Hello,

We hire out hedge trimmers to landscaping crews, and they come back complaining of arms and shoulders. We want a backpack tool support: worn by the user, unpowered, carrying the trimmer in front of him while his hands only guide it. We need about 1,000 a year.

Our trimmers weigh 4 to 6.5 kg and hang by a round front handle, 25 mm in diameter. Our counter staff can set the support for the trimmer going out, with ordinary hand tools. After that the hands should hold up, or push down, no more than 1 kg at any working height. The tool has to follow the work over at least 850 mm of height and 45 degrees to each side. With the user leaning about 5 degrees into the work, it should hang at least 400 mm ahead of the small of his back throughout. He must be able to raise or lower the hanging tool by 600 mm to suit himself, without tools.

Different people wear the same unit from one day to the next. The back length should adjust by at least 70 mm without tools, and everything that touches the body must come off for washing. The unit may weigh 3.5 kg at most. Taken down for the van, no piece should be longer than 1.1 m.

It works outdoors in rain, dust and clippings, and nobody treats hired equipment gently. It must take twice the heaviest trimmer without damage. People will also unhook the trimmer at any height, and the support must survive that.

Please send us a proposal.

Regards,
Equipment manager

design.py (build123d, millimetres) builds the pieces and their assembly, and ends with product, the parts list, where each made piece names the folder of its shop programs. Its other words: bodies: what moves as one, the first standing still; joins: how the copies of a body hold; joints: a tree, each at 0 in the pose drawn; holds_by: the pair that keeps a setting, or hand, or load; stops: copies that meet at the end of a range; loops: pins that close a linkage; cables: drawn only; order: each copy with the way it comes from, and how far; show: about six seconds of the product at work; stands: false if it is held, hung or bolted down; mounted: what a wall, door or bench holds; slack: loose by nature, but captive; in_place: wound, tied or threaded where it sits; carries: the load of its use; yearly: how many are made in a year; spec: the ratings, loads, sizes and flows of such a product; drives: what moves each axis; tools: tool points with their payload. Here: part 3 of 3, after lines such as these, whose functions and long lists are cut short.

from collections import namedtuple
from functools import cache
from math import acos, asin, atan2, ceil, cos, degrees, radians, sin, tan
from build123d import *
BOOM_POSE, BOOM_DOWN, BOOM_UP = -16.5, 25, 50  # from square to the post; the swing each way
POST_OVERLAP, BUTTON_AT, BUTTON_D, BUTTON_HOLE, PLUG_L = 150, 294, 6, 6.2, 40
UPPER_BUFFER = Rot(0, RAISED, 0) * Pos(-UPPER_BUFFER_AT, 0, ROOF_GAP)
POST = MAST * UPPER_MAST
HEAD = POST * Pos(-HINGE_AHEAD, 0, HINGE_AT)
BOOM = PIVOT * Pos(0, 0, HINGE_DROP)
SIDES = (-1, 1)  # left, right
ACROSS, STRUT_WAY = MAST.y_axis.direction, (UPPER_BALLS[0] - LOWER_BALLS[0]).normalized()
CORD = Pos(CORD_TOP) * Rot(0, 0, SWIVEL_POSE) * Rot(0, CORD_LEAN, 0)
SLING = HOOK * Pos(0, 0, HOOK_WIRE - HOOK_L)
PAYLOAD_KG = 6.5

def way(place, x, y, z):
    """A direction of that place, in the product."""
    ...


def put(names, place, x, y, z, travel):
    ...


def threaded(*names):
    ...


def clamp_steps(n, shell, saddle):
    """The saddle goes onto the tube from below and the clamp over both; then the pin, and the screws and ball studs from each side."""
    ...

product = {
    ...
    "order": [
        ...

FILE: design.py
        {"group": "arm", "steps": [
            {"put": ["Post-1"]}, put("Spring button-1", POST, 0, 0, -1, 150), *clamp_steps(1, "Strut clamp-1", "Saddle-1"),
            put("Head-1", POST, 0, 0, 1, 55), put("Head screw-1", HEAD, 1, 0, 0, 45), put("Lower buffer-1", HEAD, -1, 0, 0, 15),
            {"put": ["Upper buffer-1"], "path": [way(HEAD * UPPER_BUFFER, 0, 0, -5), way(HEAD, -40, 0, 0)]},
            put("@boom", HEAD, -1, 0, 0, 50), put("Hinge screw-1", HEAD, 0, -1, 0, 60), put("Hinge washer-1", HEAD, 0, 1, 0, 20), put("Hinge nut-1", HEAD, 0, 1, 0, 20),
            *[step for n, side in enumerate(SIDES, 1) for step in (
                {"group": f"strut {n}", "steps": [{"put": [f"Strut tube-{n}", f"Strut rod-{n}"]}, {"put": [f"Ball socket-{n}"], "from": STRUT_WAY, "travel": 15}, {"put": [f"Ball socket-{n + 2}"], "from": -STRUT_WAY, "travel": 15}]},
                put(f"@strut {n}", HEAD, 0, side, 0, 25))]]},
        put("@arm", POST, 0, 0, 1, POST_OVERLAP + 10),
        put("Ferrule-1", BOOM, 0, -1, 0, 20), put(["Hook-1", "Hook gate-1"], CORD, 0, 0, -1, 20), put("Ferrule-2", CORD, 0, 0, 1, 20), *threaded("Tool sling-1"),
    ],
    "show": [
        {"move": {"boom": 45, "cord.lean": 45}, "seconds": 1.5},
        {"move": {"swivel": 50}, "seconds": 1},
        {"move": {"swivel": -60}, "seconds": 1.5},
        {"move": {"boom": -BOOM_DOWN, "cord.lean": -BOOM_DOWN}, "seconds": 1.5},
        {"move": {"swivel": 0, "boom": 0, "cord.lean": 0}, "seconds": 1},
    ],
    "tools": [{"on": "Hook-1", "at": SLING.position, "payload_kg": PAYLOAD_KG}],
    "carries": [{"on": ["Hook-1"], "newtons": round(PAYLOAD_KG * 9.81)}],
    "stands": False,
    "mounted": ["Back plate-1"],  # the wearer carries it by belt and shoulder straps
    # The proof load is twice the rating. It takes the boom down to its stop, where the lower buffer bears what the struts don't: 1290 N, or 7 MPa.
    "spec": {"grams": 2900, "loads": [{"on": "Hook-1", "newtons": round(2 * PAYLOAD_KG * 9.81), "way": [0, 0, -1]}]},
}
